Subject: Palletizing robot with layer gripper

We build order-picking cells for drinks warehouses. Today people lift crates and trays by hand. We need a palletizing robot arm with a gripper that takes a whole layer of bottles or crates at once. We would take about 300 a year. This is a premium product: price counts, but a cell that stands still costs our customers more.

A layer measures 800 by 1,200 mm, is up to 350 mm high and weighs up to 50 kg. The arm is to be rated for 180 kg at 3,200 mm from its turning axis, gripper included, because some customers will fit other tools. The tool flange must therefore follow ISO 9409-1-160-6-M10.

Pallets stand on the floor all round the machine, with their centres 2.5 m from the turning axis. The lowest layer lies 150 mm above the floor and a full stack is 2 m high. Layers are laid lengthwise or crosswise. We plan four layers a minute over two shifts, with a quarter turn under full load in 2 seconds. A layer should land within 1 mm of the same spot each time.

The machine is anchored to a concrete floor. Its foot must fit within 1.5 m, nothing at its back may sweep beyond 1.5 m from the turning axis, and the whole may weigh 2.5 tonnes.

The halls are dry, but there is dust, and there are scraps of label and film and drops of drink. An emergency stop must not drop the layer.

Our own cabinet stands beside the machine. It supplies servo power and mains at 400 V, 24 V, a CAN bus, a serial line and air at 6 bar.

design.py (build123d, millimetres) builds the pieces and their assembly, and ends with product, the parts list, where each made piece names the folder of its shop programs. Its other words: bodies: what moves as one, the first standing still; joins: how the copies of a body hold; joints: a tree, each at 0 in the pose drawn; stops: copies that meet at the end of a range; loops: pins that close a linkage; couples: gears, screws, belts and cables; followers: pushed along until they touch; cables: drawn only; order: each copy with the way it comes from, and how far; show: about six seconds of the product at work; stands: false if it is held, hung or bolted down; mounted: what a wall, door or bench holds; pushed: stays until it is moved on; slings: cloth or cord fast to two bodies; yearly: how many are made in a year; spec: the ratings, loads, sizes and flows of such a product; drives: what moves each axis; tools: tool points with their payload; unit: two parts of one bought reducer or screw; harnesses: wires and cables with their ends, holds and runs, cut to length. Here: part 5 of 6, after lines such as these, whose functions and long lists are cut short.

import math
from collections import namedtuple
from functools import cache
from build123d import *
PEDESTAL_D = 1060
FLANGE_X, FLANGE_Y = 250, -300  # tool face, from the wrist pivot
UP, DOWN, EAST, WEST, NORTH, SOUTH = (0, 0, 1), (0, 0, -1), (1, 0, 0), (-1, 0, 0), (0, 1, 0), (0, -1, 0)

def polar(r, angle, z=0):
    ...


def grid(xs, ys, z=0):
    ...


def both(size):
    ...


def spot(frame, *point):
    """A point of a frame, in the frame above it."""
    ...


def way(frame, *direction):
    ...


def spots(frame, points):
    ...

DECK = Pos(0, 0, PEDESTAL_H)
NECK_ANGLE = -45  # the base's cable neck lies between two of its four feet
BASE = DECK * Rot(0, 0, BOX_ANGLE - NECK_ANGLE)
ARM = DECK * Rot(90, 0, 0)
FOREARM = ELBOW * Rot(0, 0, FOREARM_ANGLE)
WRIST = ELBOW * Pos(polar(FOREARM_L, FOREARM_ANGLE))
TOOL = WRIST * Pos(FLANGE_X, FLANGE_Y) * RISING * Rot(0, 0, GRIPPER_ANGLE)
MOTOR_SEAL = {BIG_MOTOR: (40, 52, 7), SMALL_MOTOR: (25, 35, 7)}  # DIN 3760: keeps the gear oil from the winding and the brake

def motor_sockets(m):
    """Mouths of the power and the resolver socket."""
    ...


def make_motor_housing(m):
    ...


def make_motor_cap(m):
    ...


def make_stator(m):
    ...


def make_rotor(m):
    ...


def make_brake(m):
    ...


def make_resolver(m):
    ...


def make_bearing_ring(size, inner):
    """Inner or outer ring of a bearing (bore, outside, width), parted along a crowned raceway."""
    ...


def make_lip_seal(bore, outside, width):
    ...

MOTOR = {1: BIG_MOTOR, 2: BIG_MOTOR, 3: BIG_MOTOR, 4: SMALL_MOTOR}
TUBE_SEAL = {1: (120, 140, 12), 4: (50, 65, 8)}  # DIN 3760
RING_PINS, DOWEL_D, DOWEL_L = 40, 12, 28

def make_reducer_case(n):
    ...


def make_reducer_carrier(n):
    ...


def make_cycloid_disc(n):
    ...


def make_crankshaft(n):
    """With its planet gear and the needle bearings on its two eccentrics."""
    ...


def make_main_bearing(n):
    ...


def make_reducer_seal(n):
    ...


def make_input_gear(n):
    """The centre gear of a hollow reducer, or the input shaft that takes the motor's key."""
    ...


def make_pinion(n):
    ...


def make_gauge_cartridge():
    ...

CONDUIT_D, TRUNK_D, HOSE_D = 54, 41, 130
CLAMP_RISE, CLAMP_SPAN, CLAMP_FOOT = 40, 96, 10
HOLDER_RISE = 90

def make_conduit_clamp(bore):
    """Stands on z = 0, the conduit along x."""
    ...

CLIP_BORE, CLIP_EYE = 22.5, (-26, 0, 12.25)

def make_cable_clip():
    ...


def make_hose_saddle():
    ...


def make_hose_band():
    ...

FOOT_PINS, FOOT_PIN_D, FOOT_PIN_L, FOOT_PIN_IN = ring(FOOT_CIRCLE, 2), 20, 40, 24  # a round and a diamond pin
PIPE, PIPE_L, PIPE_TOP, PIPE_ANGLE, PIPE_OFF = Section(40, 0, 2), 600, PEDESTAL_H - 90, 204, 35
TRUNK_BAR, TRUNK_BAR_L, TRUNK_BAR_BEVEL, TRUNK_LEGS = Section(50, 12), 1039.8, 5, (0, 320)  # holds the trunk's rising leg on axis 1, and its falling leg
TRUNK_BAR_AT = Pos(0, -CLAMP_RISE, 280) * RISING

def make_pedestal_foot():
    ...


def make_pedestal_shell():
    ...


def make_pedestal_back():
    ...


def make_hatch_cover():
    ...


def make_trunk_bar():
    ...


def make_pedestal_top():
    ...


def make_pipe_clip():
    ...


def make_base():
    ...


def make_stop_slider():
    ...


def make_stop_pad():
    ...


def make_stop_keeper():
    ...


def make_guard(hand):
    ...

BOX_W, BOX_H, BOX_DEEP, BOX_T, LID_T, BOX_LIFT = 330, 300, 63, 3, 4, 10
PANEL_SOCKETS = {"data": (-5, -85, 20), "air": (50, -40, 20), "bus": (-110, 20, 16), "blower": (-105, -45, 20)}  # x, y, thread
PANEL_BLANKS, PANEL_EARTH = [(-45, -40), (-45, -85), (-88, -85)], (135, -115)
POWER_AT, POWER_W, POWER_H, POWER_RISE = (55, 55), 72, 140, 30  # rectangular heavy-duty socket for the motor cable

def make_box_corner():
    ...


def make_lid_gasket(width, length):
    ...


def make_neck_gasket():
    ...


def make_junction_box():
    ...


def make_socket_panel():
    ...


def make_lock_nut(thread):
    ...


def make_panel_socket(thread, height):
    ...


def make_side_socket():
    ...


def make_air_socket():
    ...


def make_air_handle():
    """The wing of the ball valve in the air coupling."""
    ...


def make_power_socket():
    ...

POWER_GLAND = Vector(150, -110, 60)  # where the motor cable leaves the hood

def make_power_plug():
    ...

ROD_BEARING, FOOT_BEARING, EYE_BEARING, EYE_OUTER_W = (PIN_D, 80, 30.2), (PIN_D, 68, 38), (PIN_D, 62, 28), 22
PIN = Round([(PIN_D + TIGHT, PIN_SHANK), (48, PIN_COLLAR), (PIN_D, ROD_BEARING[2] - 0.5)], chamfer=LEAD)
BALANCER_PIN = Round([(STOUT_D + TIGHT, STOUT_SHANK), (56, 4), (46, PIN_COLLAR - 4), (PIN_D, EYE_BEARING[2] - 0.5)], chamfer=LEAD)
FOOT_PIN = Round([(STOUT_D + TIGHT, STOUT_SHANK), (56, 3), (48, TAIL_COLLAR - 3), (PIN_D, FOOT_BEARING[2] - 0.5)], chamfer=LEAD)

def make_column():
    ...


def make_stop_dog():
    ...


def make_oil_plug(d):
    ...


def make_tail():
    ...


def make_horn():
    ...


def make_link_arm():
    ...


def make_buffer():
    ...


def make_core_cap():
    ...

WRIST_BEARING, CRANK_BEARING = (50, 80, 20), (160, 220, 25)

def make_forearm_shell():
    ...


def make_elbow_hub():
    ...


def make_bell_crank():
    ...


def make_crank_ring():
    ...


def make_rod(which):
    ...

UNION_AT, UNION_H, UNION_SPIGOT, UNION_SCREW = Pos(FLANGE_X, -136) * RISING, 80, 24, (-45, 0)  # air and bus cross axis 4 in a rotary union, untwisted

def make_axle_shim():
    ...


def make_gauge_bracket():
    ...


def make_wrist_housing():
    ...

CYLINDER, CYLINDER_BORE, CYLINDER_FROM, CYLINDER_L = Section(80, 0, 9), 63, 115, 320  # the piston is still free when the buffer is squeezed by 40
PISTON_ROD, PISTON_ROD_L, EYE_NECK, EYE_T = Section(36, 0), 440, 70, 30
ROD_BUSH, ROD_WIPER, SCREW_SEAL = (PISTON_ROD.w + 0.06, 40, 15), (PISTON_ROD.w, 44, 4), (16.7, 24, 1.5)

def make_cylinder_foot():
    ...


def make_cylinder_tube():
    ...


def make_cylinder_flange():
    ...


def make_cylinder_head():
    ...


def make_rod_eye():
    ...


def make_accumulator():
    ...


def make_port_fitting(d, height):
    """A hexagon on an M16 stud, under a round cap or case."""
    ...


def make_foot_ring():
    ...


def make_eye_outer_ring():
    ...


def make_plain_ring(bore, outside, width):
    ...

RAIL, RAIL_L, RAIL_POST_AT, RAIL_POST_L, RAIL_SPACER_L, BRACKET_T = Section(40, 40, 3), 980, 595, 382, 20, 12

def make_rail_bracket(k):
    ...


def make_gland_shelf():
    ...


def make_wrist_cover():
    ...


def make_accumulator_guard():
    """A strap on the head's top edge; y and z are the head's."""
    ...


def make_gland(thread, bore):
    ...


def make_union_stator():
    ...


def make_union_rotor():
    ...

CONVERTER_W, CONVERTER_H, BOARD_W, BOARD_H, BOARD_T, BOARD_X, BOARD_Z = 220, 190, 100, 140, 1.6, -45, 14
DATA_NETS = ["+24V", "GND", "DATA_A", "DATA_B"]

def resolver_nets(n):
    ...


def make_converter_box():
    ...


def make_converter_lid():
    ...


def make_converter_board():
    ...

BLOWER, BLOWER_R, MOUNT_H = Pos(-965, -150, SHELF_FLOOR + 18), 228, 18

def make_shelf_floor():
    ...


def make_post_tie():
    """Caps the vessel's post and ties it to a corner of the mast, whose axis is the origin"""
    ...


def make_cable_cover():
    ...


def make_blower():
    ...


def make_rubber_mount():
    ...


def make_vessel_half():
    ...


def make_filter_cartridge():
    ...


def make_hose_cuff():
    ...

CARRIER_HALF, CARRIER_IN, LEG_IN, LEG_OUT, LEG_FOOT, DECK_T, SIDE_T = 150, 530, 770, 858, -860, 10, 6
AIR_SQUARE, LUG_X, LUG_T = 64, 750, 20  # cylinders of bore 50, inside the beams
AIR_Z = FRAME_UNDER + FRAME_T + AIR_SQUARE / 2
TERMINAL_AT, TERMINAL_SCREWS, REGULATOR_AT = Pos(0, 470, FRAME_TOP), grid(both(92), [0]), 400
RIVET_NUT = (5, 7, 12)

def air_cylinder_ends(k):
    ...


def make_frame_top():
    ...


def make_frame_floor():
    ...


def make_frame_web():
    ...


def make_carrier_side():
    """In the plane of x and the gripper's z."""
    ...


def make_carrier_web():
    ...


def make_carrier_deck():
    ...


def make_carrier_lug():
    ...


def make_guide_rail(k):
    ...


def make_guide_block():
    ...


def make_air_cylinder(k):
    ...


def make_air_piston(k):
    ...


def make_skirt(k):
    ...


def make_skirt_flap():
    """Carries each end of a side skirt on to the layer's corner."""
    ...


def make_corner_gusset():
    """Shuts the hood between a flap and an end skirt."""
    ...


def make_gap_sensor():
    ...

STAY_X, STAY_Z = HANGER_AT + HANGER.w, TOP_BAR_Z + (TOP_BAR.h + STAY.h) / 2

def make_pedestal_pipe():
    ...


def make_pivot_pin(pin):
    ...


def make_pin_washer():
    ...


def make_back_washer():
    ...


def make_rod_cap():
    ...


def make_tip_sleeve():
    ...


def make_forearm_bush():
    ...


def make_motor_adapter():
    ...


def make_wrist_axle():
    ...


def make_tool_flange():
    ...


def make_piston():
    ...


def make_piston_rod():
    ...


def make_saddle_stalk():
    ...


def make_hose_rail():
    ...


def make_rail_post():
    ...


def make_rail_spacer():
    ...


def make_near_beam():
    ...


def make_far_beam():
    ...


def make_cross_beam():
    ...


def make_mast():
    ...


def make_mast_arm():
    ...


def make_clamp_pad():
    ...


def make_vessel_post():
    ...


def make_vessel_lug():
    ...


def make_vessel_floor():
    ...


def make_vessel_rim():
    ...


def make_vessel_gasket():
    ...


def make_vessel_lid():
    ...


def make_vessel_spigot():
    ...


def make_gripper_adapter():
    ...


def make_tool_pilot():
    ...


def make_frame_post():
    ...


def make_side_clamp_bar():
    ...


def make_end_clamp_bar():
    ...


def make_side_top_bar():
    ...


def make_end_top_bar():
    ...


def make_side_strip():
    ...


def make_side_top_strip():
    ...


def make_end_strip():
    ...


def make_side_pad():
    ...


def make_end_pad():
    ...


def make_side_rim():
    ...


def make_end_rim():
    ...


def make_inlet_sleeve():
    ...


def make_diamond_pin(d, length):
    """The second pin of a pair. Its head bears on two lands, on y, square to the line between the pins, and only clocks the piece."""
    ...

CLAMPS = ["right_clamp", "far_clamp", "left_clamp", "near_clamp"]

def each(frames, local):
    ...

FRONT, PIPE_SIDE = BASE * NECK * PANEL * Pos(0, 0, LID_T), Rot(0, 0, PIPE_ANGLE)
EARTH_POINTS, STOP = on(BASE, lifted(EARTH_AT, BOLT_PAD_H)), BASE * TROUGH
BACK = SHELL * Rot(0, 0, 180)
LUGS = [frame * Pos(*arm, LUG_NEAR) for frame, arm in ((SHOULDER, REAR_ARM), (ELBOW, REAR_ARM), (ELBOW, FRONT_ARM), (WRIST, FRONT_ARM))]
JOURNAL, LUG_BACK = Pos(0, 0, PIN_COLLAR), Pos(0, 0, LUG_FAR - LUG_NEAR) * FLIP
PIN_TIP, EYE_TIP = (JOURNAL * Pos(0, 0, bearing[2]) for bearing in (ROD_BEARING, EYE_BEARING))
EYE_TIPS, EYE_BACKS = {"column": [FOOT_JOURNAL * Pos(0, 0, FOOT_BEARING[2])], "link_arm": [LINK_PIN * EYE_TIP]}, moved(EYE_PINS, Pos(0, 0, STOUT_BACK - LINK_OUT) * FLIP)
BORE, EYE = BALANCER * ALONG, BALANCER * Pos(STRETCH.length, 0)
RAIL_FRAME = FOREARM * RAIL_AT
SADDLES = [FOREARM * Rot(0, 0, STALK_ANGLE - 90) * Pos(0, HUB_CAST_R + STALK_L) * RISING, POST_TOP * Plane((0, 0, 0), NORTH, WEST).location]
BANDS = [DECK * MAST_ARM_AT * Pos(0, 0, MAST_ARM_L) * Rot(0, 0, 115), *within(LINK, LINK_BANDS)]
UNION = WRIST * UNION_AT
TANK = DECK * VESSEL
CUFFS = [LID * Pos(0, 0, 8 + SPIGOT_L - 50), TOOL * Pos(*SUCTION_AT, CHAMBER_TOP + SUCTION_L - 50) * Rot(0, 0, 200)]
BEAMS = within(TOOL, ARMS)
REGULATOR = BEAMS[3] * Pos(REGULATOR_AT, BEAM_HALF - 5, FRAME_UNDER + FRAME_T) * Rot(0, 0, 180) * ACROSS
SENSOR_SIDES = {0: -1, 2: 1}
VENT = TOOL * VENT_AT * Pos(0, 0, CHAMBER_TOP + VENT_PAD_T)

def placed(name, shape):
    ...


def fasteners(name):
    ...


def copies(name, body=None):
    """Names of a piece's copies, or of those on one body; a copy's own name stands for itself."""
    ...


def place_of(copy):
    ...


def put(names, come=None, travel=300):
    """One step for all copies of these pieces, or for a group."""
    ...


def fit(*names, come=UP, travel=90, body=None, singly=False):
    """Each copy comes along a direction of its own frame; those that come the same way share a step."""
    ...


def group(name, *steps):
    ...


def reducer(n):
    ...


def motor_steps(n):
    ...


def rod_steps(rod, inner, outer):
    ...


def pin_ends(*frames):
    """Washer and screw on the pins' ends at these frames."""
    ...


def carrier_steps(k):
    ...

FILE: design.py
def curtain_steps():
    """Skirts, flaps and gussets are sewn into one ring, which is raised inside the clamps."""
    ring = ["Side skirt-1", "Skirt flap-1", "Corner gusset-1", "End skirt-1", "Corner gusset-4", "Skirt flap-4", "Side skirt-2", "Skirt flap-3", "Corner gusset-3", "End skirt-2", "Corner gusset-2", "Skirt flap-2"]
    return group("curtain", put(ring[0]), *(fit(panel, come=EAST if "skirt" in panel else UP, travel=40) for panel in ring[1:])) + put("@curtain", DOWN, 700)


def from_corner(*names):
    """These come in along the top of an end skirt, above the roof."""
    steps = []
    for copy in names:
        beam = BEAMS[1 if (TOOL.inverse() * place_of(copy)).position.Y > 0 else 3]
        steps.append({"put": [copy], "path": [way(beam, WEST) * 25, way(beam, NORTH) * 1400]})
    return steps


ORDER = sum([
    put("Pedestal foot"), put("Pedestal shell", UP), put("Pedestal back", way(BACK, NORTH)), put("Trunk bar", UP, 900), put("Pedestal top", UP),
    fit("Loop clamp", "Loop clamp screw"),
    fit("Base pin", "Base diamond pin", "Pipe clip", "Clip screw"), put("Pedestal pipe", UP, 600),
    group("turntable", put("Column"), put("Tube seal 1", DOWN, 200), put(reducer(1), DOWN, 200), fit("Reducer 1 case screw", "Drain plug", body="column"),
          group("base", put("Base"), fit("Stop pad"), group("slider", put("Stop slider"), fit("Stop nose")), put("@slider", UP, 60), fit("Stop keeper", "Keeper screw")), put("@base", DOWN, 200),
          fit("Reducer 1 output screw"), fit("Trunk clamp", "Trunk clamp screw", body="base")),
    put("@turntable", UP), fit("Base washer", "Base bolt", "Earth screw-1", "Earth screw-2", "Neck gasket", singly=True),
    group("junction box", put("Junction box"), fit("Box corner", "Side socket", "Side socket nut", body="base")), put("@junction box", way(FRONT, UP)), fit("Box screw", body="base"),
    motor_steps(1), put(reducer(2), SOUTH, 400), fit("Reducer 2 case screw"), motor_steps(2), fit("Oil plug", body="column", travel=30),
    fit("Dog dowel", travel=30), put("Stop dog", WEST, 40), fit("Dog screw", "Gauge cartridge-1", travel=45),
    fit("Trunk clamp", "Trunk clamp screw", body="column", travel=30),
    group("horn", put("Horn"), fit("Pivot pin-1"), pin_ends(LUGS[0] * LUG_BACK)), put("@horn", NORTH, 100), fit("Horn screw"),
    fit("Tail dowel", "Tail diamond pin"), group("tail", put("Tail"), fit("Tail pin", "Back washer-1", "Back screw-1", travel=110)), put("@tail", SOUTH), fit("Tail screw"),
    group("link arm", put("Link arm"), fit("Link dowel", "Link diamond pin"), fit("Balancer pin", "Back washer-2", "Back screw-2", "Core cap", "Spare screw", "Gauge cartridge-2", travel=110),
          fit("Buffer", body="link arm", travel=30)),
    put("@link arm", SOUTH), fit("Reducer 2 output washer", "Reducer 2 output screw", travel=200),
    group("forearm", put("Forearm shell-2"), put(["Elbow hub", "Tip sleeve", "Forearm bush"], SOUTH, 400), put("Forearm shell-1", SOUTH), fit("Oil plug", body="forearm"),
          put(["Wrist inner ring-1", "Wrist outer ring-1"], SOUTH, 40), put(["Wrist inner ring-2", "Wrist outer ring-2"], NORTH, 40),
          put(reducer(3), SOUTH, 400), fit("Reducer 3 case screw"),
          group("crank", put("Bell crank"), fit("Pivot pin", body="crank"), pin_ends(*each(LUGS[1:3], LUG_BACK)), put(["Crank inner ring", "Crank outer ring"], NORTH, 50), put("Crank ring", NORTH),
                fit("Crank screw", "Gauge cartridge-3"), fit("Buffer", body="crank", travel=30)),
          put("@crank", NORTH), put("Motor adapter", NORTH), fit("Adapter screw"), motor_steps(3)),
    put("@forearm", NORTH, 40), fit("Reducer 3 output washer", "Reducer 3 output screw", travel=200),
    group("wrist", put("Wrist housing"), fit("Pivot pin-4", travel=60), pin_ends(LUGS[3] * LUG_BACK), put("Tube seal 4", DOWN), put(reducer(4), DOWN), fit("Reducer 4 case screw"),
          put("Tool flange", DOWN), fit("Reducer 4 output screw"), put("Wrist cover", WEST, 700), fit("Wrist cover screw", travel=20), motor_steps(4),
          put("Gland shelf", SOUTH), fit("Gland shelf screw"), fit("Cable gland", "Hose gland", "Spare coupling", "Oil plug", "Drain plug", body="wrist"),
          put(["Union stator", "Union rotor"], UP, 400), fit("Union screw"), put("Gauge bracket", NORTH), fit("Gauge screw", "Gauge cartridge-4")),
    put("@wrist", EAST, 400), fit("Axle shim", "Wrist axle", "Axle screw"),
    rod_steps("Rear rod", (1, 2), (1, 2)), rod_steps("Front rod", (3, 4), (3, 4)), pin_ends(*each(LUGS, PIN_TIP)), fit("Rod cap", travel=30),
    group("balancer", put("Cylinder foot"), fit("Cylinder tube", "Cylinder flange"), put(["Foot inner ring", "Foot outer ring"], SOUTH, 60), fit("Foot ring", "Foot screw"),
          group("plunger", put("Cylinder head"), fit("Rod bush", "Rod seal", "Head seal", "Rod wiper", come=DOWN), fit("Filling valve", "Pressure gauge", "Accumulator"), fit("Piston rod", travel=400),
                group("piston", put("Piston"), *([{"put": [ring], "in_place": "opened"}] for ring in copies("Piston seal") + copies("Guide ring"))),
                put("@piston", way(BORE, DOWN), 200), fit("Screw seal", "Piston screw")),
          put("@plunger", way(BORE, UP), 600), fit("Head screw", "Eye stud"), fit("Accumulator guard", come=NORTH), fit("Strap screw"),
          group("eye", put("Rod eye"), put(["Eye inner ring", "Eye outer ring"], SOUTH, 60)), put("@eye", way(BORE, UP), 60)),
    put("@balancer", SOUTH), pin_ends(*EYE_TIPS["column"], *EYE_TIPS["link_arm"]),
    group("converter", put("Converter box"), fit("Box corner", body="column"), fit("Board standoff", come=DOWN), fit("Converter board", "Board screw"), fit("Cable gland", "Gland nut", body="column", travel=20)),
    put("@converter", NORTH), fit("Box screw", body="column"),

    group("shelf", put("Near beam"), put("Cross beam", NORTH), put("Shelf floor", UP), put("Far beam", NORTH), put("Mast", UP), put("Mast arm", UP), put(["Vessel post", "Clamp pad"], UP), put("Post tie", WEST),
          group("blower", put("Blower"), put("Rubber mount", DOWN)), put("@blower", UP, 1700), fit("Mount screw", "Inlet sleeve"),
          group("vessel", put("Vessel floor"), put("Vessel spigot-2", DOWN), fit("Vessel half", come=SOUTH), put("Vessel rim", UP), fit("Vessel lug", come=EAST), put("Filter cartridge", UP, 500), put("Vessel gasket", UP),
                group("vessel lid", put("Vessel lid"), put("Vessel spigot-1", UP)), put("@vessel lid", UP), fit("Vessel lid screw", "Hose cuff-1")),
          [{"put": ["@vessel"], "path": [Vector(UP) * 70, way(TANK, WEST) * 400]}], fit("Vessel screw", "Hose band-1", travel=40),
          fit("Conduit clamp", "Conduit clamp screw", body="column", travel=60, singly=True)),
    put("@shelf", WEST, 900), fit("Shelf screw"), put("Cable cover", SOUTH), fit("Cover screw", travel=110),
    group("hose rail", put("Hose rail"), fit("Rail post", "Rail spacer"), put(["Rear bracket", "Front bracket"], SOUTH), fit("Hose saddle-2", "Saddle screw")),
    put("@hose rail", SOUTH, 60), fit("Bracket screw", "Stalk stud", "Cable clip", "Cable clip screw"), fit("Saddle stalk", "Hose saddle-1", "Hose band-2", "Hose band-3", travel=130),
    group("gripper", put("Frame floor"), put("Frame web", UP), put("Frame post", UP), put("Frame top", UP), fit("Regulator"), fit("Regulator screw", travel=20),
          *(carrier_steps(k) for k in range(4)), fit("Guide screw", travel=140), fit("Block screw", travel=25), fit("Lug screw", travel=35), fit("Valve terminal", "Terminal screw"),
          fit("Terminal nut", "Gap sensor", "Sensor screw", travel=20), group("adapter", put("Gripper adapter"), fit("Tool dowel", "Tool pilot")), put("@adapter", UP), fit("Post washer", "Post screw", travel=130)),
    put("@gripper", DOWN), fit("Tool washer", "Tool screw"),
    group("hood roof", put("Chamber roof"), put("Side rim", DOWN), put("End rim", DOWN), put("Chamber rib", DOWN), put(["Hanger", "Suction pipe", "Vent pad"], UP), put("Long stay", UP), put("Short stay", UP),
          put(["Side top bar", "End top bar"], DOWN), fit("End seal", "Side seal", "Vacuum switch", "Vent valve", "Vent screw", "Hose cuff-2")),
    put("@hood roof", DOWN, 900), fit("Hanger screw", travel=130, singly=True),
    fit("Side rivet nut", "End rivet nut", come=DOWN, travel=15), curtain_steps(), fit("Side pad", "End pad", come=DOWN, travel=20),
    fit("Side top strip", "Side strip", *copies("End strip")[2:], come=WEST, travel=20), from_corner(*copies("End strip", "gripper"), *copies("End strip screw", "gripper")),
    fit("Side strip screw", *copies("End strip screw")[8:], travel=20, singly=True),
    fit("Conduit guide", "Conduit guide screw", *copies("Conduit clamp")[3:], *copies("Conduit clamp screw")[6:], travel=25, singly=True),
    group("panel", put("Socket panel"), put(["Air socket", "Air handle"], way(FRONT, UP)), fit("Data socket", "Bus socket", "Blower socket", "Blanking plug", "Socket nut", "Bus socket nut", "Motor socket", "Socket screw", "Earth screw-3"),
          fit("Panel gasket", come=DOWN)),
    fit("Right guard", come=NORTH, travel=500), fit("Left guard", come=SOUTH, travel=500), fit("Guard screw", travel=20),
    put("@panel", way(FRONT, UP), 100), fit("Converter gasket", "Converter lid", "Lid screw", "Motor plug"), fit("Hatch cover", come=NORTH), fit("Hatch screw"),
], [])

# ---------------------------------------------------------------- Vacuum hose: wire-wound polyurethane, from the vessel to the gripper
def lead(body, frame, point=(0, 0, 0), along=None):
    return [body, spot(frame, point), *([way(frame, along)] if along else [])]


THROUGH_HOLDER = (0, 0, HOLDER_RISE)
HOSE = [lead("column", CUFFS[0], (0, 0, 50), UP), lead("column", DECK, (-752, -100, 2010)), lead("column", BANDS[0], THROUGH_HOLDER, EAST),
        *(lead("column", DECK, p) for p in ((-745, -340, 2165), (-830, -430, 2040), (-855, -470, 1836), (-831, -500, 1550), (-733, -510, 1276), (-548, -510, 1066), (-312, -510, 952), (-88, -510, 925), (143, -500, 999))),
        lead("link arm", BANDS[1], THROUGH_HOLDER, EAST), lead("link arm", DECK, (640, -425, 1460)), lead("link arm", BANDS[2], THROUGH_HOLDER, EAST),
        *(lead("link arm", DECK, p) for p in ((739, -430, 1975), (629, -430, 2168), (496, -410, 2361))),
        *(lead("crank", DECK, p) for p in ((434, -320, 2490), (484, -180, 2534), (660, -50, 2502))),
        lead("forearm", SADDLES[0], THROUGH_HOLDER, EAST), *(lead("forearm", DECK, p) for p in ((1277, -20, 2351), (1578, -58, 2262), (1778, -58, 2235))),
        lead("forearm", SADDLES[1], THROUGH_HOLDER, EAST), *(lead("forearm", DECK, p) for p in ((1973, -80, 2697), (2093, -160, 2802), (2190, -250, 2716))),
        *(lead("wrist", DECK, p) for p in ((2264, -300, 2448), (2368, -325, 2132), (2536, -335, 1864))), lead("gripper", DECK, (2704, -340, 1657)), lead("gripper", CUFFS[1], (0, 0, 50), DOWN)]
# A shock cord goes from the rail's post twice round the hose and back, and keeps the arch up
ARCH, CORD_D = DECK * Plane((2190, -250, 2716), (-0.6, 0.5, -0.57), (0.45, -0.38, -0.807)).location, 6
CORD_ENDS = [lead("forearm", RAIL_FRAME, (RAIL_POST_AT + (RAIL.w + CORD_D) / 2, y)) for y in (40, 70)]
CORD = [CORD_ENDS[0], *(lead("forearm", ARCH, polar(HOSE_D / 2 + CORD_D / 2, 45 * n, 1.6 * n - 13)) for n in range(1, 16)), CORD_ENDS[1]]

# ---------------------------------------------------------------- Wiring
def end(copy, by, frame, point, out, **more):
    return {"on": copy, "by": by, "at": spot(frame, point), "out": way(frame, out), **{key: way(frame, v) if key in ("row", "exit") else v for key, v in more.items()}}


def open_end(point, out):
    return {"by": "open", "at": Vector(point), "out": Vector(out)}


def hold(frame, point, along, **how):
    return {**how, "at": spot(frame, point), "along": way(frame, along)}


def clamped(copy):
    return hold(place_of(copy), (0, 0, CLAMP_RISE), EAST, by=copy)


def gland(copy):
    return hold(place_of(copy), (0, 0, 12), UP, by=copy)


def run(first, length, last, *points, cover=None):
    via = [first, length, *points, last]
    return {"via": via, "cover": cover} if cover else via


def cable(kind, d, first, last, nets=(), amps=0.1, skip=0):
    """Core n joins pin n + skip of the first end to pin n of the last."""
    colours = ["brown", "black", "grey", "blue", "white", "red", "pink", "violet"]
    cores = [[net, str(n + skip), str(n), "green-yellow" if net == "PE" else colours[(n - 1) % 8], 0 if net == "PE" else 2 if "BRAKE" in net else amps] for n, net in enumerate(nets, 1)]
    return {"kind": kind, "d": d, "from": first, "to": last, **({"cores": cores} if cores else {})}


def single(name, first, length, last, points, *kind, cover=None, tie=None, **more):
    """A harness of one cable or hose; a tie before its last point parts it into two lengths."""
    runs = [run(name, length[0], "tie", *points[:-1]), run("tie", length[1], "end", points[-1])] if tie else [run(name, length, "end", *points, cover=cover)]
    return {"name": name, "ends": {name: first, "end": last}, "holds": {"tie": tie} if tie else {}, "runs": runs, "cables": [cable(*kind, name, "end", **more)]}


def over_motor(z):
    return spots(WRIST, [(400, 175, 120), (290, 165, 70 + z), (FLANGE_X, 70, 10 + z)])


def power_nets(n):
    return [f"U{n}", f"V{n}", "PE", f"BRAKE{n}+", f"BRAKE{n}-", f"W{n}"]


BUS_NETS = ["SHIELD", "BUS_24V", "BUS_0V", "CAN_H", "CAN_L"]  # pins 1 to 5 of an A-coded M12, to CiA 303-1
BLOWER_NETS, CONDUIT = ["L1", "L2", "PE", "L3"], "conduit 40"
SOCKET_WAYS = {key: (f"{key.title()} socket-1", FRONT * Pos(x, y)) for key, (x, y, _) in PANEL_SOCKETS.items()}
INSIDE = BASE * Rot(0, 0, NECK_ANGLE)  # x toward the junction box
TERMINAL = TOOL * TERMINAL_AT

ROBOT_HARNESS = {
    "name": "Robot", "after": "Conduit clamp screw-14",
    "ends": {
        "motors": end("Motor socket-1", "screw", FRONT, (*POWER_AT, -10), DOWN, row=NORTH, pitch=4),
        **{key: end(copy, "fitting" if key == "air" else "lead", at, (0, 0, -15), DOWN) for key, (copy, at) in SOCKET_WAYS.items()},
        **{f"{kind} {n}": end(f"Motor {n} cap-1", plug, place_of(f"Motor {n} cap-1"), mouth, NORTH, fitted_in_place=True, keyed="coded insert", **({"exit": UP} if n > 2 else {}))
           for n in MOTOR for (kind, plug), mouth in zip((("power", f"M{MOTOR[n].plug} 6"), ("resolver", "M23 8")), motor_sockets(MOTOR[n]))},
        **{f"board {n}": {"board": "Converter board-1", "ref": f"J{n + 1}", "fitted_in_place": True, "keyed": "each reaches only the plug before its gland"} for n in range(5)},
        "blower motor": end("Blower-1", "lead", DECK * BLOWER, (-135, 62, 260), NORTH),
        "union bus": end("Union stator-1", "M12 5", UNION, (0, 13, UNION_H), UP, fitted_in_place=True, keyed="A-coded"),
        "union air": end("Union stator-1", "fitting", UNION, (0, -13, UNION_H), UP),
    },
    "holds": {
        "neck": hold(INSIDE, (330, 0, 160), WEST), "base": clamped("Trunk clamp-1"), "column": clamped("Trunk clamp-2"),
        "rising": clamped("Loop clamp-1"), "falling": clamped("Loop clamp-2"),
        "fork": hold(ARM, (-25, 837, -290), DOWN), "converter": hold(ARM, (-110, 880, -262), EAST),
        "motor 1": hold(ARM, (-138, 968, -305), UP), "motor 2": hold(ARM, (80, 838, -494), EAST), "motor 3": hold(FOREARM, (130, -205, -310), (-0.6, 0, -0.8)),
        **{f"gland {n}": gland(f"Cable gland-{n + 1}") for n in range(5)},
        **{f"clip {n}": hold(place_of(f"Cable clip-{n}"), CLIP_EYE, SOUTH, by=f"Cable clip-{n}") for n in (1, 2)},
        "bus gland": gland("Cable gland-6"), "air gland": gland("Hose gland-1"),
        **{f"clamp {n}": clamped(f"Conduit clamp-{n}") for n in range(1, 8)}, "wrist": hold(WRIST, (250, -45, 150), EAST),
    },
    "runs": [
        *(run(key, length, "neck") for key, length in (("motors", 245), ("data", 225), ("air", 225), ("bus", 255), ("blower", 250))), run("neck", 106, "base"),
        run("base", 1215, "falling", *spots(INSIDE, [(110, 60, 90), (75, 200, -150), (30, 310, -550)]), cover="ties"),
        run("falling", 555, "rising", spot(TRUNK_BAR_AT, TRUNK_LEGS[1] / 2, 185, CLAMP_RISE), cover="ties"),
        # 1.6 m of the trunk lie along axis 1. Its clamps are closed at the middle of the range: 185 degrees each way, 115 a metre
        run("rising", 1855, "column", *spots(ARM, [(0, 0, 0), (0, 500, 0), (0, 660, 0), (-10, 790, -40)])),
        run("column", 133, "fork"), run("converter", 110, "fork"), run("fork", 330, "motor 1", *spots(ARM, [(-45, 862, -385), (-118, 945, -390)])), run("fork", 245, "motor 2"),
        *(run(f"board {n}", 120, f"gland {n}") for n in range(5)), *(run(f"gland {n}", length, "converter") for n, length in enumerate((120, 105, 103, 105, 120))),
        *(run("wrist" if n == 4 else f"motor {n}", length, f"{kind} {n}") for n, lengths in {1: (106, 160), 2: (101, 155), 3: (268, 320), 4: (160, 195)}.items() for kind, length in zip(("power", "resolver"), lengths)),
        run("fork", 430, "clamp 1", *spots(ARM, [(-30, 780, -405), (-110, 660, -400)]), cover=CONDUIT),
        run("clamp 1", 1340, "blower motor", *spots(DECK, [(-450, 385, 610), (-750, 300, 590), (-1060, 150, 600), (-1100, 30, 800)])),
        run("clamp 1", 1005, "clamp 2", *spots(DECK, [(-440, 300, 635), (-490, 0, 635), (-480, -290, 635)]), cover=CONDUIT),
        run("clamp 2", 391, "clamp 3", cover=CONDUIT), run("clamp 3", 865, "clamp 4", *spots(ARM, [(279, 657, 400), (435, 823, 420)]), cover=CONDUIT),
        run("clamp 4", 705, "clamp 5", cover=CONDUIT), run("clamp 5", 1130, "clamp 6", *spots(FOREARM, [(60, 40, 385), (200, 230, 330), (290, 200, 190)]), cover=CONDUIT),
        run("clamp 6", 735, "clip 1", *spots(FOREARM, [(380, 160, 150), (295, 215, 70), (300, 200, -70)])),
        run("clip 1", 141, "clip 2"), run("clip 2", 345, "motor 3", spot(FOREARM, 245, -195, -175)),
        run("clamp 6", 950, "clamp 7", *spots(place_of("Conduit guide-1"), grid(both(40), [0], CLAMP_RISE)), spot(WRIST, -20, -35, 170), cover=CONDUIT), run("clamp 7", 101, "wrist", cover=CONDUIT),
        run("wrist", 270, "bus gland"), run("wrist", 315, "air gland"),
        run("bus gland", 465, "union bus", *over_motor(-13)), run("air gland", 530, "union air", *over_motor(13)),
    ],
    "cables": [
        # Only the phases and earth of motors 1 to 3 are 6 mm2, the brakes' cores 1 mm2
        *(cable("6x6 screened robot torsion cable", 15, "motors", f"power {n}", power_nets(n), 17, 6 * n - 6) for n in (1, 2, 3)),
        cable("6x1 screened robot torsion cable", 9, "motors", "power 4", power_nets(4), 4.2, 18),
        *(cable("8x0.22 screened robot torsion cable", 7, f"board {n}", f"resolver {n}", resolver_nets(n)) for n in MOTOR),
        cable("4x0.22 screened robot torsion cable", 7, "data", "board 0", DATA_NETS, 0.3),
        cable("5x0.5 screened robot torsion cable green", 7, "bus", "union bus", BUS_NETS, 0.8),
        cable("4x2.5 robot torsion cable", 10, "blower", "blower motor", BLOWER_NETS, 8.2),
        cable("PU hose 8x6 white", 8, "air", "union air"),
    ],
}

# From the controller's cabinet, which is left out
GATHER, TRENCH = Vector(205, -545, 800), Vector(150, -720, 30)
SUPPLY_HARNESS = {
    "name": "Supply",
    "ends": {
        "motor lead": {**end("Motor socket-1", "heavy-duty 24", FRONT * Pos(POWER_AT), POWER_GLAND, SOUTH), "drawn": "Motor plug-1"},
        **{f"{key} lead": end(SOCKET_WAYS[key][0], by, SOCKET_WAYS[key][1], (0, 0, height), UP, exit=SOUTH, keyed="coded insert")
           for key, by, height in (("data", "M23 12", 22), ("air", "fitting", 40), ("bus", "M12 5", 16), ("blower", "M23 6", 22))},
        "earth": end("Earth screw-1", "ring M8", EARTH_POINTS[0], (0, 0, 0), SOUTH, row=UP), "cabinet": open_end(TRENCH, NORTH),
    },
    "holds": {"gather": {"at": GATHER, "along": DOWN}},
    "runs": [*(run(f"{key} lead", length, "gather") for key, length in (("motor", 490), ("data", 480), ("air", 520), ("bus", 650), ("blower", 570))),
             run("earth", 635, "gather", Vector(290, -460, 1180), Vector(255, -510, 1000)),
             run("gather", 890, "cabinet", Vector(170, -570, 250), cover="spiral")],
    "wires": [["PE", "earth.1", "cabinet.40", "16 mm2 green-yellow"]],
    "cables": [
        cable("25x6 screened cable", 28, "cabinet", "motor lead", sum(map(power_nets, MOTOR), []), 17),  # motor 4 and the brakes have cores of 1 mm2
        cable("4x0.34 screened cable grey", 8, "cabinet", "data lead", DATA_NETS, 0.3, 24), cable("5x0.5 screened cable green", 7, "cabinet", "bus lead", BUS_NETS, 0.8, 28),
        cable("4x2.5 cable", 10, "cabinet", "blower lead", BLOWER_NETS, 8.2, 33), cable("PU hose 16x11 blue", 16, "cabinet", "air lead"),
    ],
}


def clamp_lines(k):
    """Both air lines and the switches' cable of one clamp, from the valve terminal through the frame."""
    (tail, nose), side, x = air_cylinder_ends(k), -1 if k else 1, 30 - 30 * (0, 1, 3, 2)[k]
    cylinder, lines = f"{('Side', 'End')[k % 2]} cylinder-{k // 2 + 1}", []
    for n, (what, port) in enumerate((("opens", tail + 10), ("switches", tail + 26), ("closes", nose - 16))):
        z = AIR_Z - 16 + 16 * n
        points = spots(TOOL, [(x, 360 - 15 * n, 10 * n - 15)] + ([] if k == 1 else [(x, 250, z), (x / 2 if k == 3 else 55 * side, 140, z), *([(-60, 0, z)] if k == 3 else [])]))
        points += spots(BEAMS[k], [(150, 90 * side, z)] * (k != 1) + [(port - 70, 85 * side, z)]) if port > 200 else []
        kind, by = (("4x0.25 cable grey", 4.5), "lead") if n == 1 else (("PU hose 6x4 black", 6), "fitting")
        tie = hold(BEAMS[k], (480 if k == 3 else 270, 107 * side, z), EAST, tie=f"Frame web-{2 * k + 1 + (side < 0)}") if n == 2 and k != 1 else None
        lines.append(single(f"{CLAMPS[k].replace('_', ' ')} {what}", end("Valve terminal-1", by, TERMINAL, (x, -45, 13 + 15 * n), SOUTH), LINE_LENGTHS[k][n],
                            end(cylinder, by, BEAMS[k], (port, side * AIR_SQUARE / 2, z), (0, side, 0)), points,
                            *kind, tie=tie, nets=["BUS_24V", f"OPEN{k}", "BUS_0V", f"SHUT{k}"] * (n == 1)))
    return lines


def sensor_line(k, n):
    """A gap sensor's lead: up the leg, in a loop that takes the clamp's stroke, and along the stays to the valve terminal."""
    side, beam, leg = SENSOR_SIDES[k], BEAMS[k], f"Carrier side-{2 * k + 1 + (k == 0)}"
    return {"name": f"gap sensor {n}",
            "ends": {"sensor": end(f"Gap sensor-{n}", "lead", place_of(f"Gap sensor-{n}"), (0, 6, 8), NORTH),
                     "input": end("Valve terminal-1", "M8 4", TERMINAL, (-side * 84, 36, 18), (-side, 0, 0))},
            "holds": {**{name: hold(beam, (LEG_IN + 7, side * (CARRIER_HALF + 5), height), UP, tie=leg) for name, height in (("foot", -690), ("leg", -505), ("knee", -320))},
                      "stay": hold(beam, (440, side * 384, STAY_Z), WEST, tie=f"Short stay-{1 + 3 * (k > 0)}"),
                      **{name: hold(TOOL, (-side * (STAY_X + 16), y, STAY_Z), NORTH, tie=f"Long stay-{3 - n}") for name, y in (("near", -310), ("far", 240))}},
            "runs": [run(a, length, b, cover="sleeve" if a == "knee" else None) for a, length, b in zip(SENSOR_WAY, SENSOR_LENGTHS, SENSOR_WAY[1:])],
            "cables": [cable("4x0.25 robot cable black", 4.5, "sensor", "input", ["BUS_24V", f"DARK{n}", "BUS_0V", f"LIGHT{n}"])]}


SENSOR_WAY, SENSOR_LENGTHS = ("sensor", "foot", "leg", "knee", "stay", "near", "far", "input"), (168, 187, 187, 510, 280, 555, 390)
LINE_LENGTHS = [(465, 475, (575, 215)), (340, 375, 505), (460, 475, (575, 215)), (1045, 1065, (985, 205))]
PIPE_AXIS = PIPE_SIDE * Pos(PEDESTAL_D / 2 + PIPE_OFF, 0)
HARNESSES = [
    ROBOT_HARNESS, SUPPLY_HARNESS, *(line for k in range(4) for line in clamp_lines(k)), sensor_line(0, 1), sensor_line(2, 2),
    {"name": "Panel earth", "ends": {"panel": end("Earth screw-3", "ring M8", FRONT, PANEL_EARTH, EAST, row=UP), "foot": end("Earth screw-2", "ring M8", EARTH_POINTS[1], (0, 0, 0), (0.6, -0.8, 0), row=UP)},
     "runs": [run("panel", 285, "foot")], "wires": [["PE", "panel.1", "foot.1", "6 mm2 green-yellow flex"]]},
    single("gripper bus", end("Union rotor-1", "lead", UNION, (0, 10, -UNION_SPIGOT), DOWN), 840, end("Valve terminal-1", "M12 5", TERMINAL, (65, 0, 48), UP, fitted_in_place=True, keyed="A-coded"),
           [spot(UNION, 0, 10, -190), *spots(TOOL, [(20, 90, -85), (60, 260, -30), (65, 370, 120), (65, 440, 140)])], "5x0.5 screened cable green", 7, nets=BUS_NETS, amps=0.8),
    single("gripper air", end("Union rotor-1", "lead", UNION, (0, -9, -UNION_SPIGOT), DOWN), 700, end("Regulator-1", "fitting", REGULATOR, (30, 46, 28), EAST),
           [spot(UNION, 0, -9, -190), *spots(BEAMS[3], [(30, 10, -130), (140, 70, -150), (270, 140, -135)])], "PU hose 8x6 white", 8),
    single("air feed", end("Regulator-1", "fitting", REGULATOR, (-24, 78, 46), NORTH), 1000, end("Valve terminal-1", "fitting", TERMINAL, (84, -22, 30), EAST),
           spots(TOOL, [(170, -420, 20), (215, -330, 15), (200, 0, -12), (150, 330, 0)]), "PU hose 8x6 white", 8),
    single("vent", end("Valve terminal-1", "fitting", TERMINAL, (84, 18, 30), EAST), 505, end("Vent valve-1", "fitting", VENT, (34, 0, 90), EAST),
           spots(TOOL, [(170, 470, -50), (160, 370, -250)]), "PU hose 6x4 black", 6),
    single("vacuum", end("Vacuum switch-1", "M12 4", place_of("Vacuum switch-1"), (0, 0, 62), UP), 435, end("Valve terminal-1", "M12 4", TERMINAL, (-84, -22, 30), WEST),
           spots(TOOL, [(-135, 350, -150), (-165, 400, -30)]), "4x0.25 cable black", 4.5, nets=["BUS_24V", "VACUUM", "BUS_0V", "GRIPPED"]),
    single("fence", open_end(spot(PIPE_AXIS, 100, 260, 12), way(PIPE_AXIS, -0.4, -0.6, 0.7)), 2440, open_end(spot(PIPE_AXIS, -120, -560, 12), way(PIPE_AXIS, 0, 0.6, 0.8)),  # the cell's safety switches, passing by
           spots(PIPE_AXIS, [(5, 20, 250), (0, 0, PIPE_TOP - PIPE_L), (0, 0, PIPE_TOP), (10, -70, PIPE_TOP + 45), (25, -150, 930), (-10, -200, 650)]), "25x0.5 cable white", 20, cover="spiral"),
]

if __name__ == "__main__":
    assembly = Compound(children=[
        *placed("Pedestal foot", make_pedestal_foot()),  # Pedestal foot
        *placed("Pedestal shell", make_pedestal_shell()),  # Pedestal shell
        *placed("Pedestal back", make_pedestal_back()),  # Pedestal back
        *placed("Hatch cover", make_hatch_cover()),  # Hatch cover
        *fasteners("Hatch screw"),  # Hatch screw
        *placed("Trunk bar", make_trunk_bar()),  # Trunk bar
        *placed("Pedestal top", make_pedestal_top()),  # Pedestal top
        *placed("Pedestal pipe", make_pedestal_pipe()),  # Pedestal pipe
        *placed("Pipe clip", make_pipe_clip()),  # Pipe clip
        *fasteners("Clip screw"),  # Clip screw
        *placed("Base", make_base()),  # Base
        *fasteners("Base pin"),  # Base pin
        *placed("Base diamond pin", make_diamond_pin(FOOT_PIN_D, FOOT_PIN_L)),  # Base diamond pin
        *fasteners("Base washer"),  # Base washer
        *fasteners("Base bolt"),  # Base bolt
        *fasteners("Earth screw"),  # Earth screw
        *placed("Stop slider", make_stop_slider()),  # Stop slider
        *fasteners("Stop nose"),  # Stop nose
        *placed("Stop pad", make_stop_pad()),  # Stop pad
        *placed("Stop keeper", make_stop_keeper()),  # Stop keeper
        *fasteners("Keeper screw"),  # Keeper screw
        *placed("Right guard", make_guard(1)),  # Right guard
        *placed("Left guard", make_guard(-1)),  # Left guard
        *fasteners("Guard screw"),  # Guard screw
        *placed("Junction box", make_junction_box()),  # Junction box
        *placed("Socket panel", make_socket_panel()),  # Socket panel
        *placed("Neck gasket", make_neck_gasket()),  # Neck gasket
        *placed("Panel gasket", make_lid_gasket(BOX_W, BOX_H)),  # Panel gasket
        *placed("Box corner", make_box_corner()),  # Box corner
        *fasteners("Box screw"),  # Box screw
        *fasteners("Lid screw"),  # Lid screw
        *placed("Data socket", make_panel_socket(20, 22)),  # Data socket
        *placed("Air socket", make_air_socket()),  # Air socket
        *placed("Bus socket", make_panel_socket(16, 16)),  # Bus socket
        *placed("Blower socket", make_panel_socket(20, 22)),  # Blower socket
        *placed("Blanking plug", make_panel_socket(20, 6)),  # Blanking plug
        *placed("Air handle", make_air_handle()),  # Air handle
        *placed("Side socket", make_side_socket()),  # Side socket
        *placed("Side socket nut", make_lock_nut(20)),  # Side socket nut
        *placed("Socket nut", make_lock_nut(20)),  # Socket nut
        *placed("Bus socket nut", make_lock_nut(16)),  # Bus socket nut
        *placed("Motor socket", make_power_socket()),  # Motor socket
        *placed("Motor plug", make_power_plug()),  # Motor plug
        *fasteners("Socket screw"),  # Socket screw
        *placed("Reducer 1 case", make_reducer_case(1)),  # Reducer 1 case
        *placed("Reducer 1 main bearing", make_main_bearing(1)),  # Reducer 1 main bearing
        *placed("Reducer 1 seal", make_reducer_seal(1)),  # Reducer 1 seal
        *placed("Reducer 1 carrier", make_reducer_carrier(1)),  # Reducer 1 carrier
        *placed("Reducer 1 disc", make_cycloid_disc(1)),  # Reducer 1 disc
        *placed("Reducer 1 crankshaft", make_crankshaft(1)),  # Reducer 1 crankshaft
        *placed("Reducer 1 input gear", make_input_gear(1)),  # Reducer 1 input gear
        *fasteners("Reducer 1 case screw"),  # Reducer 1 case screw
        *placed("Motor 1 housing", make_motor_housing(MOTOR[1])),  # Motor 1 housing
        *placed("Motor 1 cap", make_motor_cap(MOTOR[1])),  # Motor 1 cap
        *placed("Motor 1 stator", make_stator(MOTOR[1])),  # Motor 1 stator
        *placed("Motor 1 brake", make_brake(MOTOR[1])),  # Motor 1 brake
        *placed("Motor 1 resolver", make_resolver(MOTOR[1])),  # Motor 1 resolver
        *placed("Motor 1 seal", make_lip_seal(*MOTOR_SEAL[MOTOR[1]])),  # Motor 1 seal
        *placed("Motor 1 outer ring", make_bearing_ring(MOTOR[1].bearing, False)),  # Motor 1 outer ring
        *placed("Motor 1 inner ring", make_bearing_ring(MOTOR[1].bearing, True)),  # Motor 1 inner ring
        *placed("Motor 1 rotor", make_rotor(MOTOR[1])),  # Motor 1 rotor
        *fasteners("Motor 1 screw"),  # Motor 1 screw
        *placed("Pinion 1", make_pinion(1)),  # Pinion 1
        *placed("Tube seal 1", make_lip_seal(*TUBE_SEAL[1])),  # Tube seal 1
        *placed("Reducer 2 case", make_reducer_case(2)),  # Reducer 2 case
        *placed("Reducer 2 main bearing", make_main_bearing(2)),  # Reducer 2 main bearing
        *placed("Reducer 2 seal", make_reducer_seal(2)),  # Reducer 2 seal
        *placed("Reducer 2 carrier", make_reducer_carrier(2)),  # Reducer 2 carrier
        *placed("Reducer 2 disc", make_cycloid_disc(2)),  # Reducer 2 disc
        *placed("Reducer 2 crankshaft", make_crankshaft(2)),  # Reducer 2 crankshaft
        *placed("Reducer 2 input gear", make_input_gear(2)),  # Reducer 2 input gear
        *fasteners("Reducer 2 case screw"),  # Reducer 2 case screw
        *placed("Motor 2 housing", make_motor_housing(MOTOR[2])),  # Motor 2 housing
        *placed("Motor 2 cap", make_motor_cap(MOTOR[2])),  # Motor 2 cap
        *placed("Motor 2 stator", make_stator(MOTOR[2])),  # Motor 2 stator
        *placed("Motor 2 brake", make_brake(MOTOR[2])),  # Motor 2 brake
        *placed("Motor 2 resolver", make_resolver(MOTOR[2])),  # Motor 2 resolver
        *placed("Motor 2 seal", make_lip_seal(*MOTOR_SEAL[MOTOR[2]])),  # Motor 2 seal
        *placed("Motor 2 outer ring", make_bearing_ring(MOTOR[2].bearing, False)),  # Motor 2 outer ring
        *placed("Motor 2 inner ring", make_bearing_ring(MOTOR[2].bearing, True)),  # Motor 2 inner ring
        *placed("Motor 2 rotor", make_rotor(MOTOR[2])),  # Motor 2 rotor
        *fasteners("Motor 2 screw"),  # Motor 2 screw
        *placed("Reducer 3 case", make_reducer_case(3)),  # Reducer 3 case
        *placed("Reducer 3 main bearing", make_main_bearing(3)),  # Reducer 3 main bearing
        *placed("Reducer 3 seal", make_reducer_seal(3)),  # Reducer 3 seal
        *placed("Reducer 3 carrier", make_reducer_carrier(3)),  # Reducer 3 carrier
        *placed("Reducer 3 disc", make_cycloid_disc(3)),  # Reducer 3 disc
        *placed("Reducer 3 crankshaft", make_crankshaft(3)),  # Reducer 3 crankshaft
        *placed("Reducer 3 input gear", make_input_gear(3)),  # Reducer 3 input gear
        *fasteners("Reducer 3 case screw"),  # Reducer 3 case screw
        *placed("Motor 3 housing", make_motor_housing(MOTOR[3])),  # Motor 3 housing
        *placed("Motor 3 cap", make_motor_cap(MOTOR[3])),  # Motor 3 cap
        *placed("Motor 3 stator", make_stator(MOTOR[3])),  # Motor 3 stator
        *placed("Motor 3 brake", make_brake(MOTOR[3])),  # Motor 3 brake
        *placed("Motor 3 resolver", make_resolver(MOTOR[3])),  # Motor 3 resolver
        *placed("Motor 3 seal", make_lip_seal(*MOTOR_SEAL[MOTOR[3]])),  # Motor 3 seal
        *placed("Motor 3 outer ring", make_bearing_ring(MOTOR[3].bearing, False)),  # Motor 3 outer ring
        *placed("Motor 3 inner ring", make_bearing_ring(MOTOR[3].bearing, True)),  # Motor 3 inner ring
        *placed("Motor 3 rotor", make_rotor(MOTOR[3])),  # Motor 3 rotor
        *fasteners("Motor 3 screw"),  # Motor 3 screw
        *placed("Reducer 4 case", make_reducer_case(4)),  # Reducer 4 case
        *placed("Reducer 4 main bearing", make_main_bearing(4)),  # Reducer 4 main bearing
        *placed("Reducer 4 seal", make_reducer_seal(4)),  # Reducer 4 seal
        *placed("Reducer 4 carrier", make_reducer_carrier(4)),  # Reducer 4 carrier
        *placed("Reducer 4 disc", make_cycloid_disc(4)),  # Reducer 4 disc
        *placed("Reducer 4 crankshaft", make_crankshaft(4)),  # Reducer 4 crankshaft
        *placed("Reducer 4 input gear", make_input_gear(4)),  # Reducer 4 input gear
        *fasteners("Reducer 4 case screw"),  # Reducer 4 case screw
        *placed("Motor 4 housing", make_motor_housing(MOTOR[4])),  # Motor 4 housing
        *placed("Motor 4 cap", make_motor_cap(MOTOR[4])),  # Motor 4 cap
        *placed("Motor 4 stator", make_stator(MOTOR[4])),  # Motor 4 stator
        *placed("Motor 4 brake", make_brake(MOTOR[4])),  # Motor 4 brake
        *placed("Motor 4 resolver", make_resolver(MOTOR[4])),  # Motor 4 resolver
        *placed("Motor 4 seal", make_lip_seal(*MOTOR_SEAL[MOTOR[4]])),  # Motor 4 seal
        *placed("Motor 4 outer ring", make_bearing_ring(MOTOR[4].bearing, False)),  # Motor 4 outer ring
        *placed("Motor 4 inner ring", make_bearing_ring(MOTOR[4].bearing, True)),  # Motor 4 inner ring
        *placed("Motor 4 rotor", make_rotor(MOTOR[4])),  # Motor 4 rotor
        *fasteners("Motor 4 screw"),  # Motor 4 screw
        *placed("Pinion 4", make_pinion(4)),  # Pinion 4
        *placed("Tube seal 4", make_lip_seal(*TUBE_SEAL[4])),  # Tube seal 4
        *fasteners("Reducer 1 output screw"),  # Reducer 1 output screw
        *fasteners("Reducer 2 output washer"),  # Reducer 2 output washer
        *fasteners("Reducer 2 output screw"),  # Reducer 2 output screw
        *fasteners("Reducer 3 output washer"),  # Reducer 3 output washer
        *fasteners("Reducer 3 output screw"),  # Reducer 3 output screw
        *fasteners("Reducer 4 output screw"),  # Reducer 4 output screw
        *fasteners("Link dowel"),  # Link dowel
        *placed("Link diamond pin", make_diamond_pin(DOWEL_D, DOWEL_L)),  # Link diamond pin
        *placed("Column", make_column()),  # Column
        *placed("Stop dog", make_stop_dog()),  # Stop dog
        *fasteners("Dog dowel"),  # Dog dowel
        *fasteners("Dog screw"),  # Dog screw
        *placed("Tail", make_tail()),  # Tail
        *placed("Horn", make_horn()),  # Horn
        *fasteners("Tail screw"),  # Tail screw
        *fasteners("Tail dowel"),  # Tail dowel
        *placed("Tail diamond pin", make_diamond_pin(FOOT_PIN_D, FOOT_PIN_L)),  # Tail diamond pin
        *fasteners("Horn screw"),  # Horn screw
        *placed("Link arm", make_link_arm()),  # Link arm
        *placed("Buffer", make_buffer()),  # Buffer
        *placed("Core cap", make_core_cap()),  # Core cap
        *fasteners("Spare screw"),  # Spare screw
        *placed("Forearm shell", make_forearm_shell()),  # Forearm shell
        *placed("Elbow hub", make_elbow_hub()),  # Elbow hub
        *placed("Tip sleeve", make_tip_sleeve()),  # Tip sleeve
        *placed("Forearm bush", make_forearm_bush()),  # Forearm bush
        *placed("Motor adapter", make_motor_adapter()),  # Motor adapter
        *fasteners("Adapter screw"),  # Adapter screw
        *placed("Bell crank", make_bell_crank()),  # Bell crank
        *placed("Crank ring", make_crank_ring()),  # Crank ring
        *fasteners("Crank screw"),  # Crank screw
        *placed("Crank inner ring", make_bearing_ring(CRANK_BEARING, True)),  # Crank inner ring
        *placed("Crank outer ring", make_bearing_ring(CRANK_BEARING, False)),  # Crank outer ring
        *placed("Rear rod", make_rod("rear")),  # Rear rod
        *placed("Front rod", make_rod("front")),  # Front rod
        *placed("Wrist housing", make_wrist_housing()),  # Wrist housing
        *placed("Wrist axle", make_wrist_axle()),  # Wrist axle
        *placed("Axle shim", make_axle_shim()),  # Axle shim
        *fasteners("Axle screw"),  # Axle screw
        *placed("Wrist inner ring", make_bearing_ring(WRIST_BEARING, True)),  # Wrist inner ring
        *placed("Wrist outer ring", make_bearing_ring(WRIST_BEARING, False)),  # Wrist outer ring
        *placed("Tool flange", make_tool_flange()),  # Tool flange
        *placed("Pivot pin", make_pivot_pin(PIN)),  # Pivot pin
        *placed("Balancer pin", make_pivot_pin(BALANCER_PIN)),  # Balancer pin
        *placed("Tail pin", make_pivot_pin(FOOT_PIN)),  # Tail pin
        *placed("Back washer", make_back_washer()),  # Back washer
        *fasteners("Back screw"),  # Back screw
        *placed("Pin washer", make_pin_washer()),  # Pin washer
        *fasteners("Pin screw"),  # Pin screw
        *placed("Rod inner ring", make_bearing_ring(ROD_BEARING, True)),  # Rod inner ring
        *placed("Rod outer ring", make_bearing_ring(ROD_BEARING, False)),  # Rod outer ring
        *placed("Rod cap", make_rod_cap()),  # Rod cap
        *placed("Eye inner ring", make_bearing_ring(EYE_BEARING, True)),  # Eye inner ring
        *placed("Eye outer ring", make_eye_outer_ring()),  # Eye outer ring
        *placed("Foot inner ring", make_bearing_ring(FOOT_BEARING, True)),  # Foot inner ring
        *placed("Foot outer ring", make_bearing_ring(FOOT_BEARING, False)),  # Foot outer ring
        *placed("Foot ring", make_foot_ring()),  # Foot ring
        *fasteners("Foot screw"),  # Foot screw
        *placed("Cylinder foot", make_cylinder_foot()),  # Cylinder foot
        *placed("Cylinder tube", make_cylinder_tube()),  # Cylinder tube
        *placed("Cylinder flange", make_cylinder_flange()),  # Cylinder flange
        *placed("Cylinder head", make_cylinder_head()),  # Cylinder head
        *fasteners("Head screw"),  # Head screw
        *placed("Head seal", make_plain_ring(68, 76, 2.8)),  # Head seal
        *placed("Rod seal", make_lip_seal(PISTON_ROD.w, 46, 10)),  # Rod seal
        *placed("Rod bush", make_plain_ring(*ROD_BUSH)),  # Rod bush
        *placed("Accumulator", make_accumulator()),  # Accumulator
        *placed("Rod wiper", make_plain_ring(*ROD_WIPER)),  # Rod wiper
        *placed("Filling valve", make_port_fitting(20, 36)),  # Filling valve
        *placed("Pressure gauge", make_port_fitting(40, 30)),  # Pressure gauge
        *placed("Accumulator guard", make_accumulator_guard()),  # Accumulator guard
        *fasteners("Strap screw"),  # Strap screw
        *placed("Piston rod", make_piston_rod()),  # Piston rod
        *placed("Piston", make_piston()),  # Piston

        *placed("Piston seal", make_plain_ring(CYLINDER_BORE - 8, CYLINDER_BORE, 12)),  # Piston seal
        *placed("Guide ring", make_plain_ring(CYLINDER_BORE - 3, CYLINDER_BORE - 0.06, 6)),  # Guide ring
        *placed("Screw seal", make_plain_ring(*SCREW_SEAL)),  # Screw seal
        *fasteners("Piston screw"),  # Piston screw
        *placed("Rod eye", make_rod_eye()),  # Rod eye
        *fasteners("Eye stud"),  # Eye stud
        *placed("Oil plug", make_oil_plug(16)),  # Oil plug
        *placed("Drain plug", make_oil_plug(8)),  # Drain plug
        *placed("Gauge cartridge", make_gauge_cartridge()),  # Gauge cartridge
        *placed("Gauge bracket", make_gauge_bracket()),  # Gauge bracket
        *fasteners("Gauge screw"),  # Gauge screw
        *placed("Rear bracket", make_rail_bracket(0)),  # Rear bracket
        *placed("Front bracket", make_rail_bracket(1)),  # Front bracket
        *fasteners("Bracket screw"),  # Bracket screw
        *placed("Hose rail", make_hose_rail()),  # Hose rail
        *placed("Rail spacer", make_rail_spacer()),  # Rail spacer
        *placed("Rail post", make_rail_post()),  # Rail post
        *placed("Saddle stalk", make_saddle_stalk()),  # Saddle stalk
        *fasteners("Stalk stud"),  # Stalk stud
        *placed("Hose saddle", make_hose_saddle()),  # Hose saddle
        *fasteners("Saddle screw"),  # Saddle screw
        *placed("Hose band", make_hose_band()),  # Hose band
        *placed("Conduit clamp", make_conduit_clamp(CONDUIT_D)),  # Conduit clamp
        *placed("Conduit guide", make_conduit_clamp(CONDUIT_D + 6)),  # Conduit guide
        *placed("Trunk clamp", make_conduit_clamp(TRUNK_D)),  # Trunk clamp
        *fasteners("Conduit clamp screw"),  # Conduit clamp screw
        *fasteners("Conduit guide screw"),  # Conduit guide screw
        *fasteners("Trunk clamp screw"),  # Trunk clamp screw
        *placed("Loop clamp", make_conduit_clamp(TRUNK_D)),  # Loop clamp
        *fasteners("Loop clamp screw"),  # Loop clamp screw
        *placed("Cable clip", make_cable_clip()),  # Cable clip
        *fasteners("Cable clip screw"),  # Cable clip screw
        *placed("Wrist cover", make_wrist_cover()),  # Wrist cover
        *fasteners("Wrist cover screw"),  # Wrist cover screw
        *placed("Gland shelf", make_gland_shelf()),  # Gland shelf
        *fasteners("Gland shelf screw"),  # Gland shelf screw
        *placed("Cable gland", make_gland(12, 7)),  # Cable gland
        *fasteners("Gland nut"),  # Gland nut
        *placed("Hose gland", make_gland(16, 8)),  # Hose gland
        *placed("Spare coupling", make_panel_socket(12, 20)),  # Spare coupling
        *placed("Union stator", make_union_stator()),  # Union stator
        *placed("Union rotor", make_union_rotor()),  # Union rotor
        *fasteners("Union screw"),  # Union screw
        *placed("Converter box", make_converter_box()),  # Converter box
        *placed("Converter lid", make_converter_lid()),  # Converter lid
        *placed("Converter gasket", make_lid_gasket(CONVERTER_W, CONVERTER_H)),  # Converter gasket
        *placed("Converter board", make_converter_board()),  # Converter board
        *fasteners("Board standoff"),  # Board standoff
        *fasteners("Board screw"),  # Board screw
        *placed("Near beam", make_near_beam()),  # Near beam
        *placed("Far beam", make_far_beam()),  # Far beam
        *placed("Cross beam", make_cross_beam()),  # Cross beam
        *placed("Shelf floor", make_shelf_floor()),  # Shelf floor
        *placed("Mast", make_mast()),  # Mast
        *placed("Mast arm", make_mast_arm()),  # Mast arm
        *placed("Clamp pad", make_clamp_pad()),  # Clamp pad
        *placed("Vessel post", make_vessel_post()),  # Vessel post
        *placed("Post tie", make_post_tie()),  # Post tie
        *fasteners("Shelf screw"),  # Shelf screw
        *placed("Cable cover", make_cable_cover()),  # Cable cover
        *fasteners("Cover screw"),  # Cover screw
        *placed("Blower", make_blower()),  # Blower
        *placed("Rubber mount", make_rubber_mount()),  # Rubber mount
        *fasteners("Mount screw"),  # Mount screw
        *placed("Inlet sleeve", make_inlet_sleeve()),  # Inlet sleeve
        *placed("Vessel floor", make_vessel_floor()),  # Vessel floor
        *placed("Vessel half", make_vessel_half()),  # Vessel half
        *placed("Vessel rim", make_vessel_rim()),  # Vessel rim
        *placed("Vessel lug", make_vessel_lug()),  # Vessel lug
        *fasteners("Vessel screw"),  # Vessel screw
        *placed("Filter cartridge", make_filter_cartridge()),  # Filter cartridge
        *placed("Vessel gasket", make_vessel_gasket()),  # Vessel gasket
        *placed("Vessel lid", make_vessel_lid()),  # Vessel lid
        *placed("Vessel spigot", make_vessel_spigot()),  # Vessel spigot
        *fasteners("Vessel lid screw"),  # Vessel lid screw
        *placed("Hose cuff", make_hose_cuff()),  # Hose cuff
        *placed("Gripper adapter", make_gripper_adapter()),  # Gripper adapter
        *placed("Tool pilot", make_tool_pilot()),  # Tool pilot
        *placed("Frame post", make_frame_post()),  # Frame post
        *fasteners("Post washer"),  # Post washer
        *fasteners("Post screw"),  # Post screw
        *fasteners("Tool dowel"),  # Tool dowel
        *fasteners("Tool washer"),  # Tool washer
        *fasteners("Tool screw"),  # Tool screw
        *placed("Frame top", make_frame_top()),  # Frame top
        *placed("Frame floor", make_frame_floor()),  # Frame floor
        *placed("Frame web", make_frame_web()),  # Frame web
        *fasteners("Guide screw"),  # Guide screw
        *fasteners("Block screw"),  # Block screw
        *fasteners("Cylinder screw"),  # Cylinder screw
        *placed("Carrier deck", make_carrier_deck()),  # Carrier deck
        *placed("Carrier side", make_carrier_side()),  # Carrier side
        *placed("Carrier web", make_carrier_web()),  # Carrier web
        *placed("Carrier lug", make_carrier_lug()),  # Carrier lug
        *placed("Gap sensor", make_gap_sensor()),  # Gap sensor
        *fasteners("Sensor screw"),  # Sensor screw
        *fasteners("Lug screw"),  # Lug screw
        *placed("Side guide rail", make_guide_rail(0)),  # Side guide rail
        *placed("Side guide block", make_guide_block()),  # Side guide block
        *placed("Side cylinder", make_air_cylinder(0)),  # Side cylinder
        *placed("Side piston", make_air_piston(0)),  # Side piston
        *placed("Side clamp bar", make_side_clamp_bar()),  # Side clamp bar
        *placed("Side pad", make_side_pad()),  # Side pad
        *placed("Side top bar", make_side_top_bar()),  # Side top bar
        *placed("Side skirt", make_skirt(0)),  # Side skirt
        *placed("Side top strip", make_side_top_strip()),  # Side top strip
        *placed("Side strip", make_side_strip()),  # Side strip
        *fasteners("Side strip screw"),  # Side strip screw
        *placed("Side rivet nut", make_plain_ring(*RIVET_NUT)),  # Side rivet nut
        *placed("Side rim", make_side_rim()),  # Side rim
        *placed("End guide rail", make_guide_rail(1)),  # End guide rail
        *placed("End guide block", make_guide_block()),  # End guide block
        *placed("End cylinder", make_air_cylinder(1)),  # End cylinder
        *placed("End piston", make_air_piston(1)),  # End piston
        *placed("End clamp bar", make_end_clamp_bar()),  # End clamp bar
        *placed("End pad", make_end_pad()),  # End pad
        *placed("End top bar", make_end_top_bar()),  # End top bar
        *placed("End skirt", make_skirt(1)),  # End skirt
        *placed("End strip", make_end_strip()),  # End strip
        *fasteners("End strip screw"),  # End strip screw
        *placed("End rivet nut", make_plain_ring(*RIVET_NUT)),  # End rivet nut
        *placed("End rim", make_end_rim()),  # End rim
        *placed("Skirt flap", make_skirt_flap()),  # Skirt flap
        *placed("Corner gusset", make_corner_gusset()),  # Corner gusset
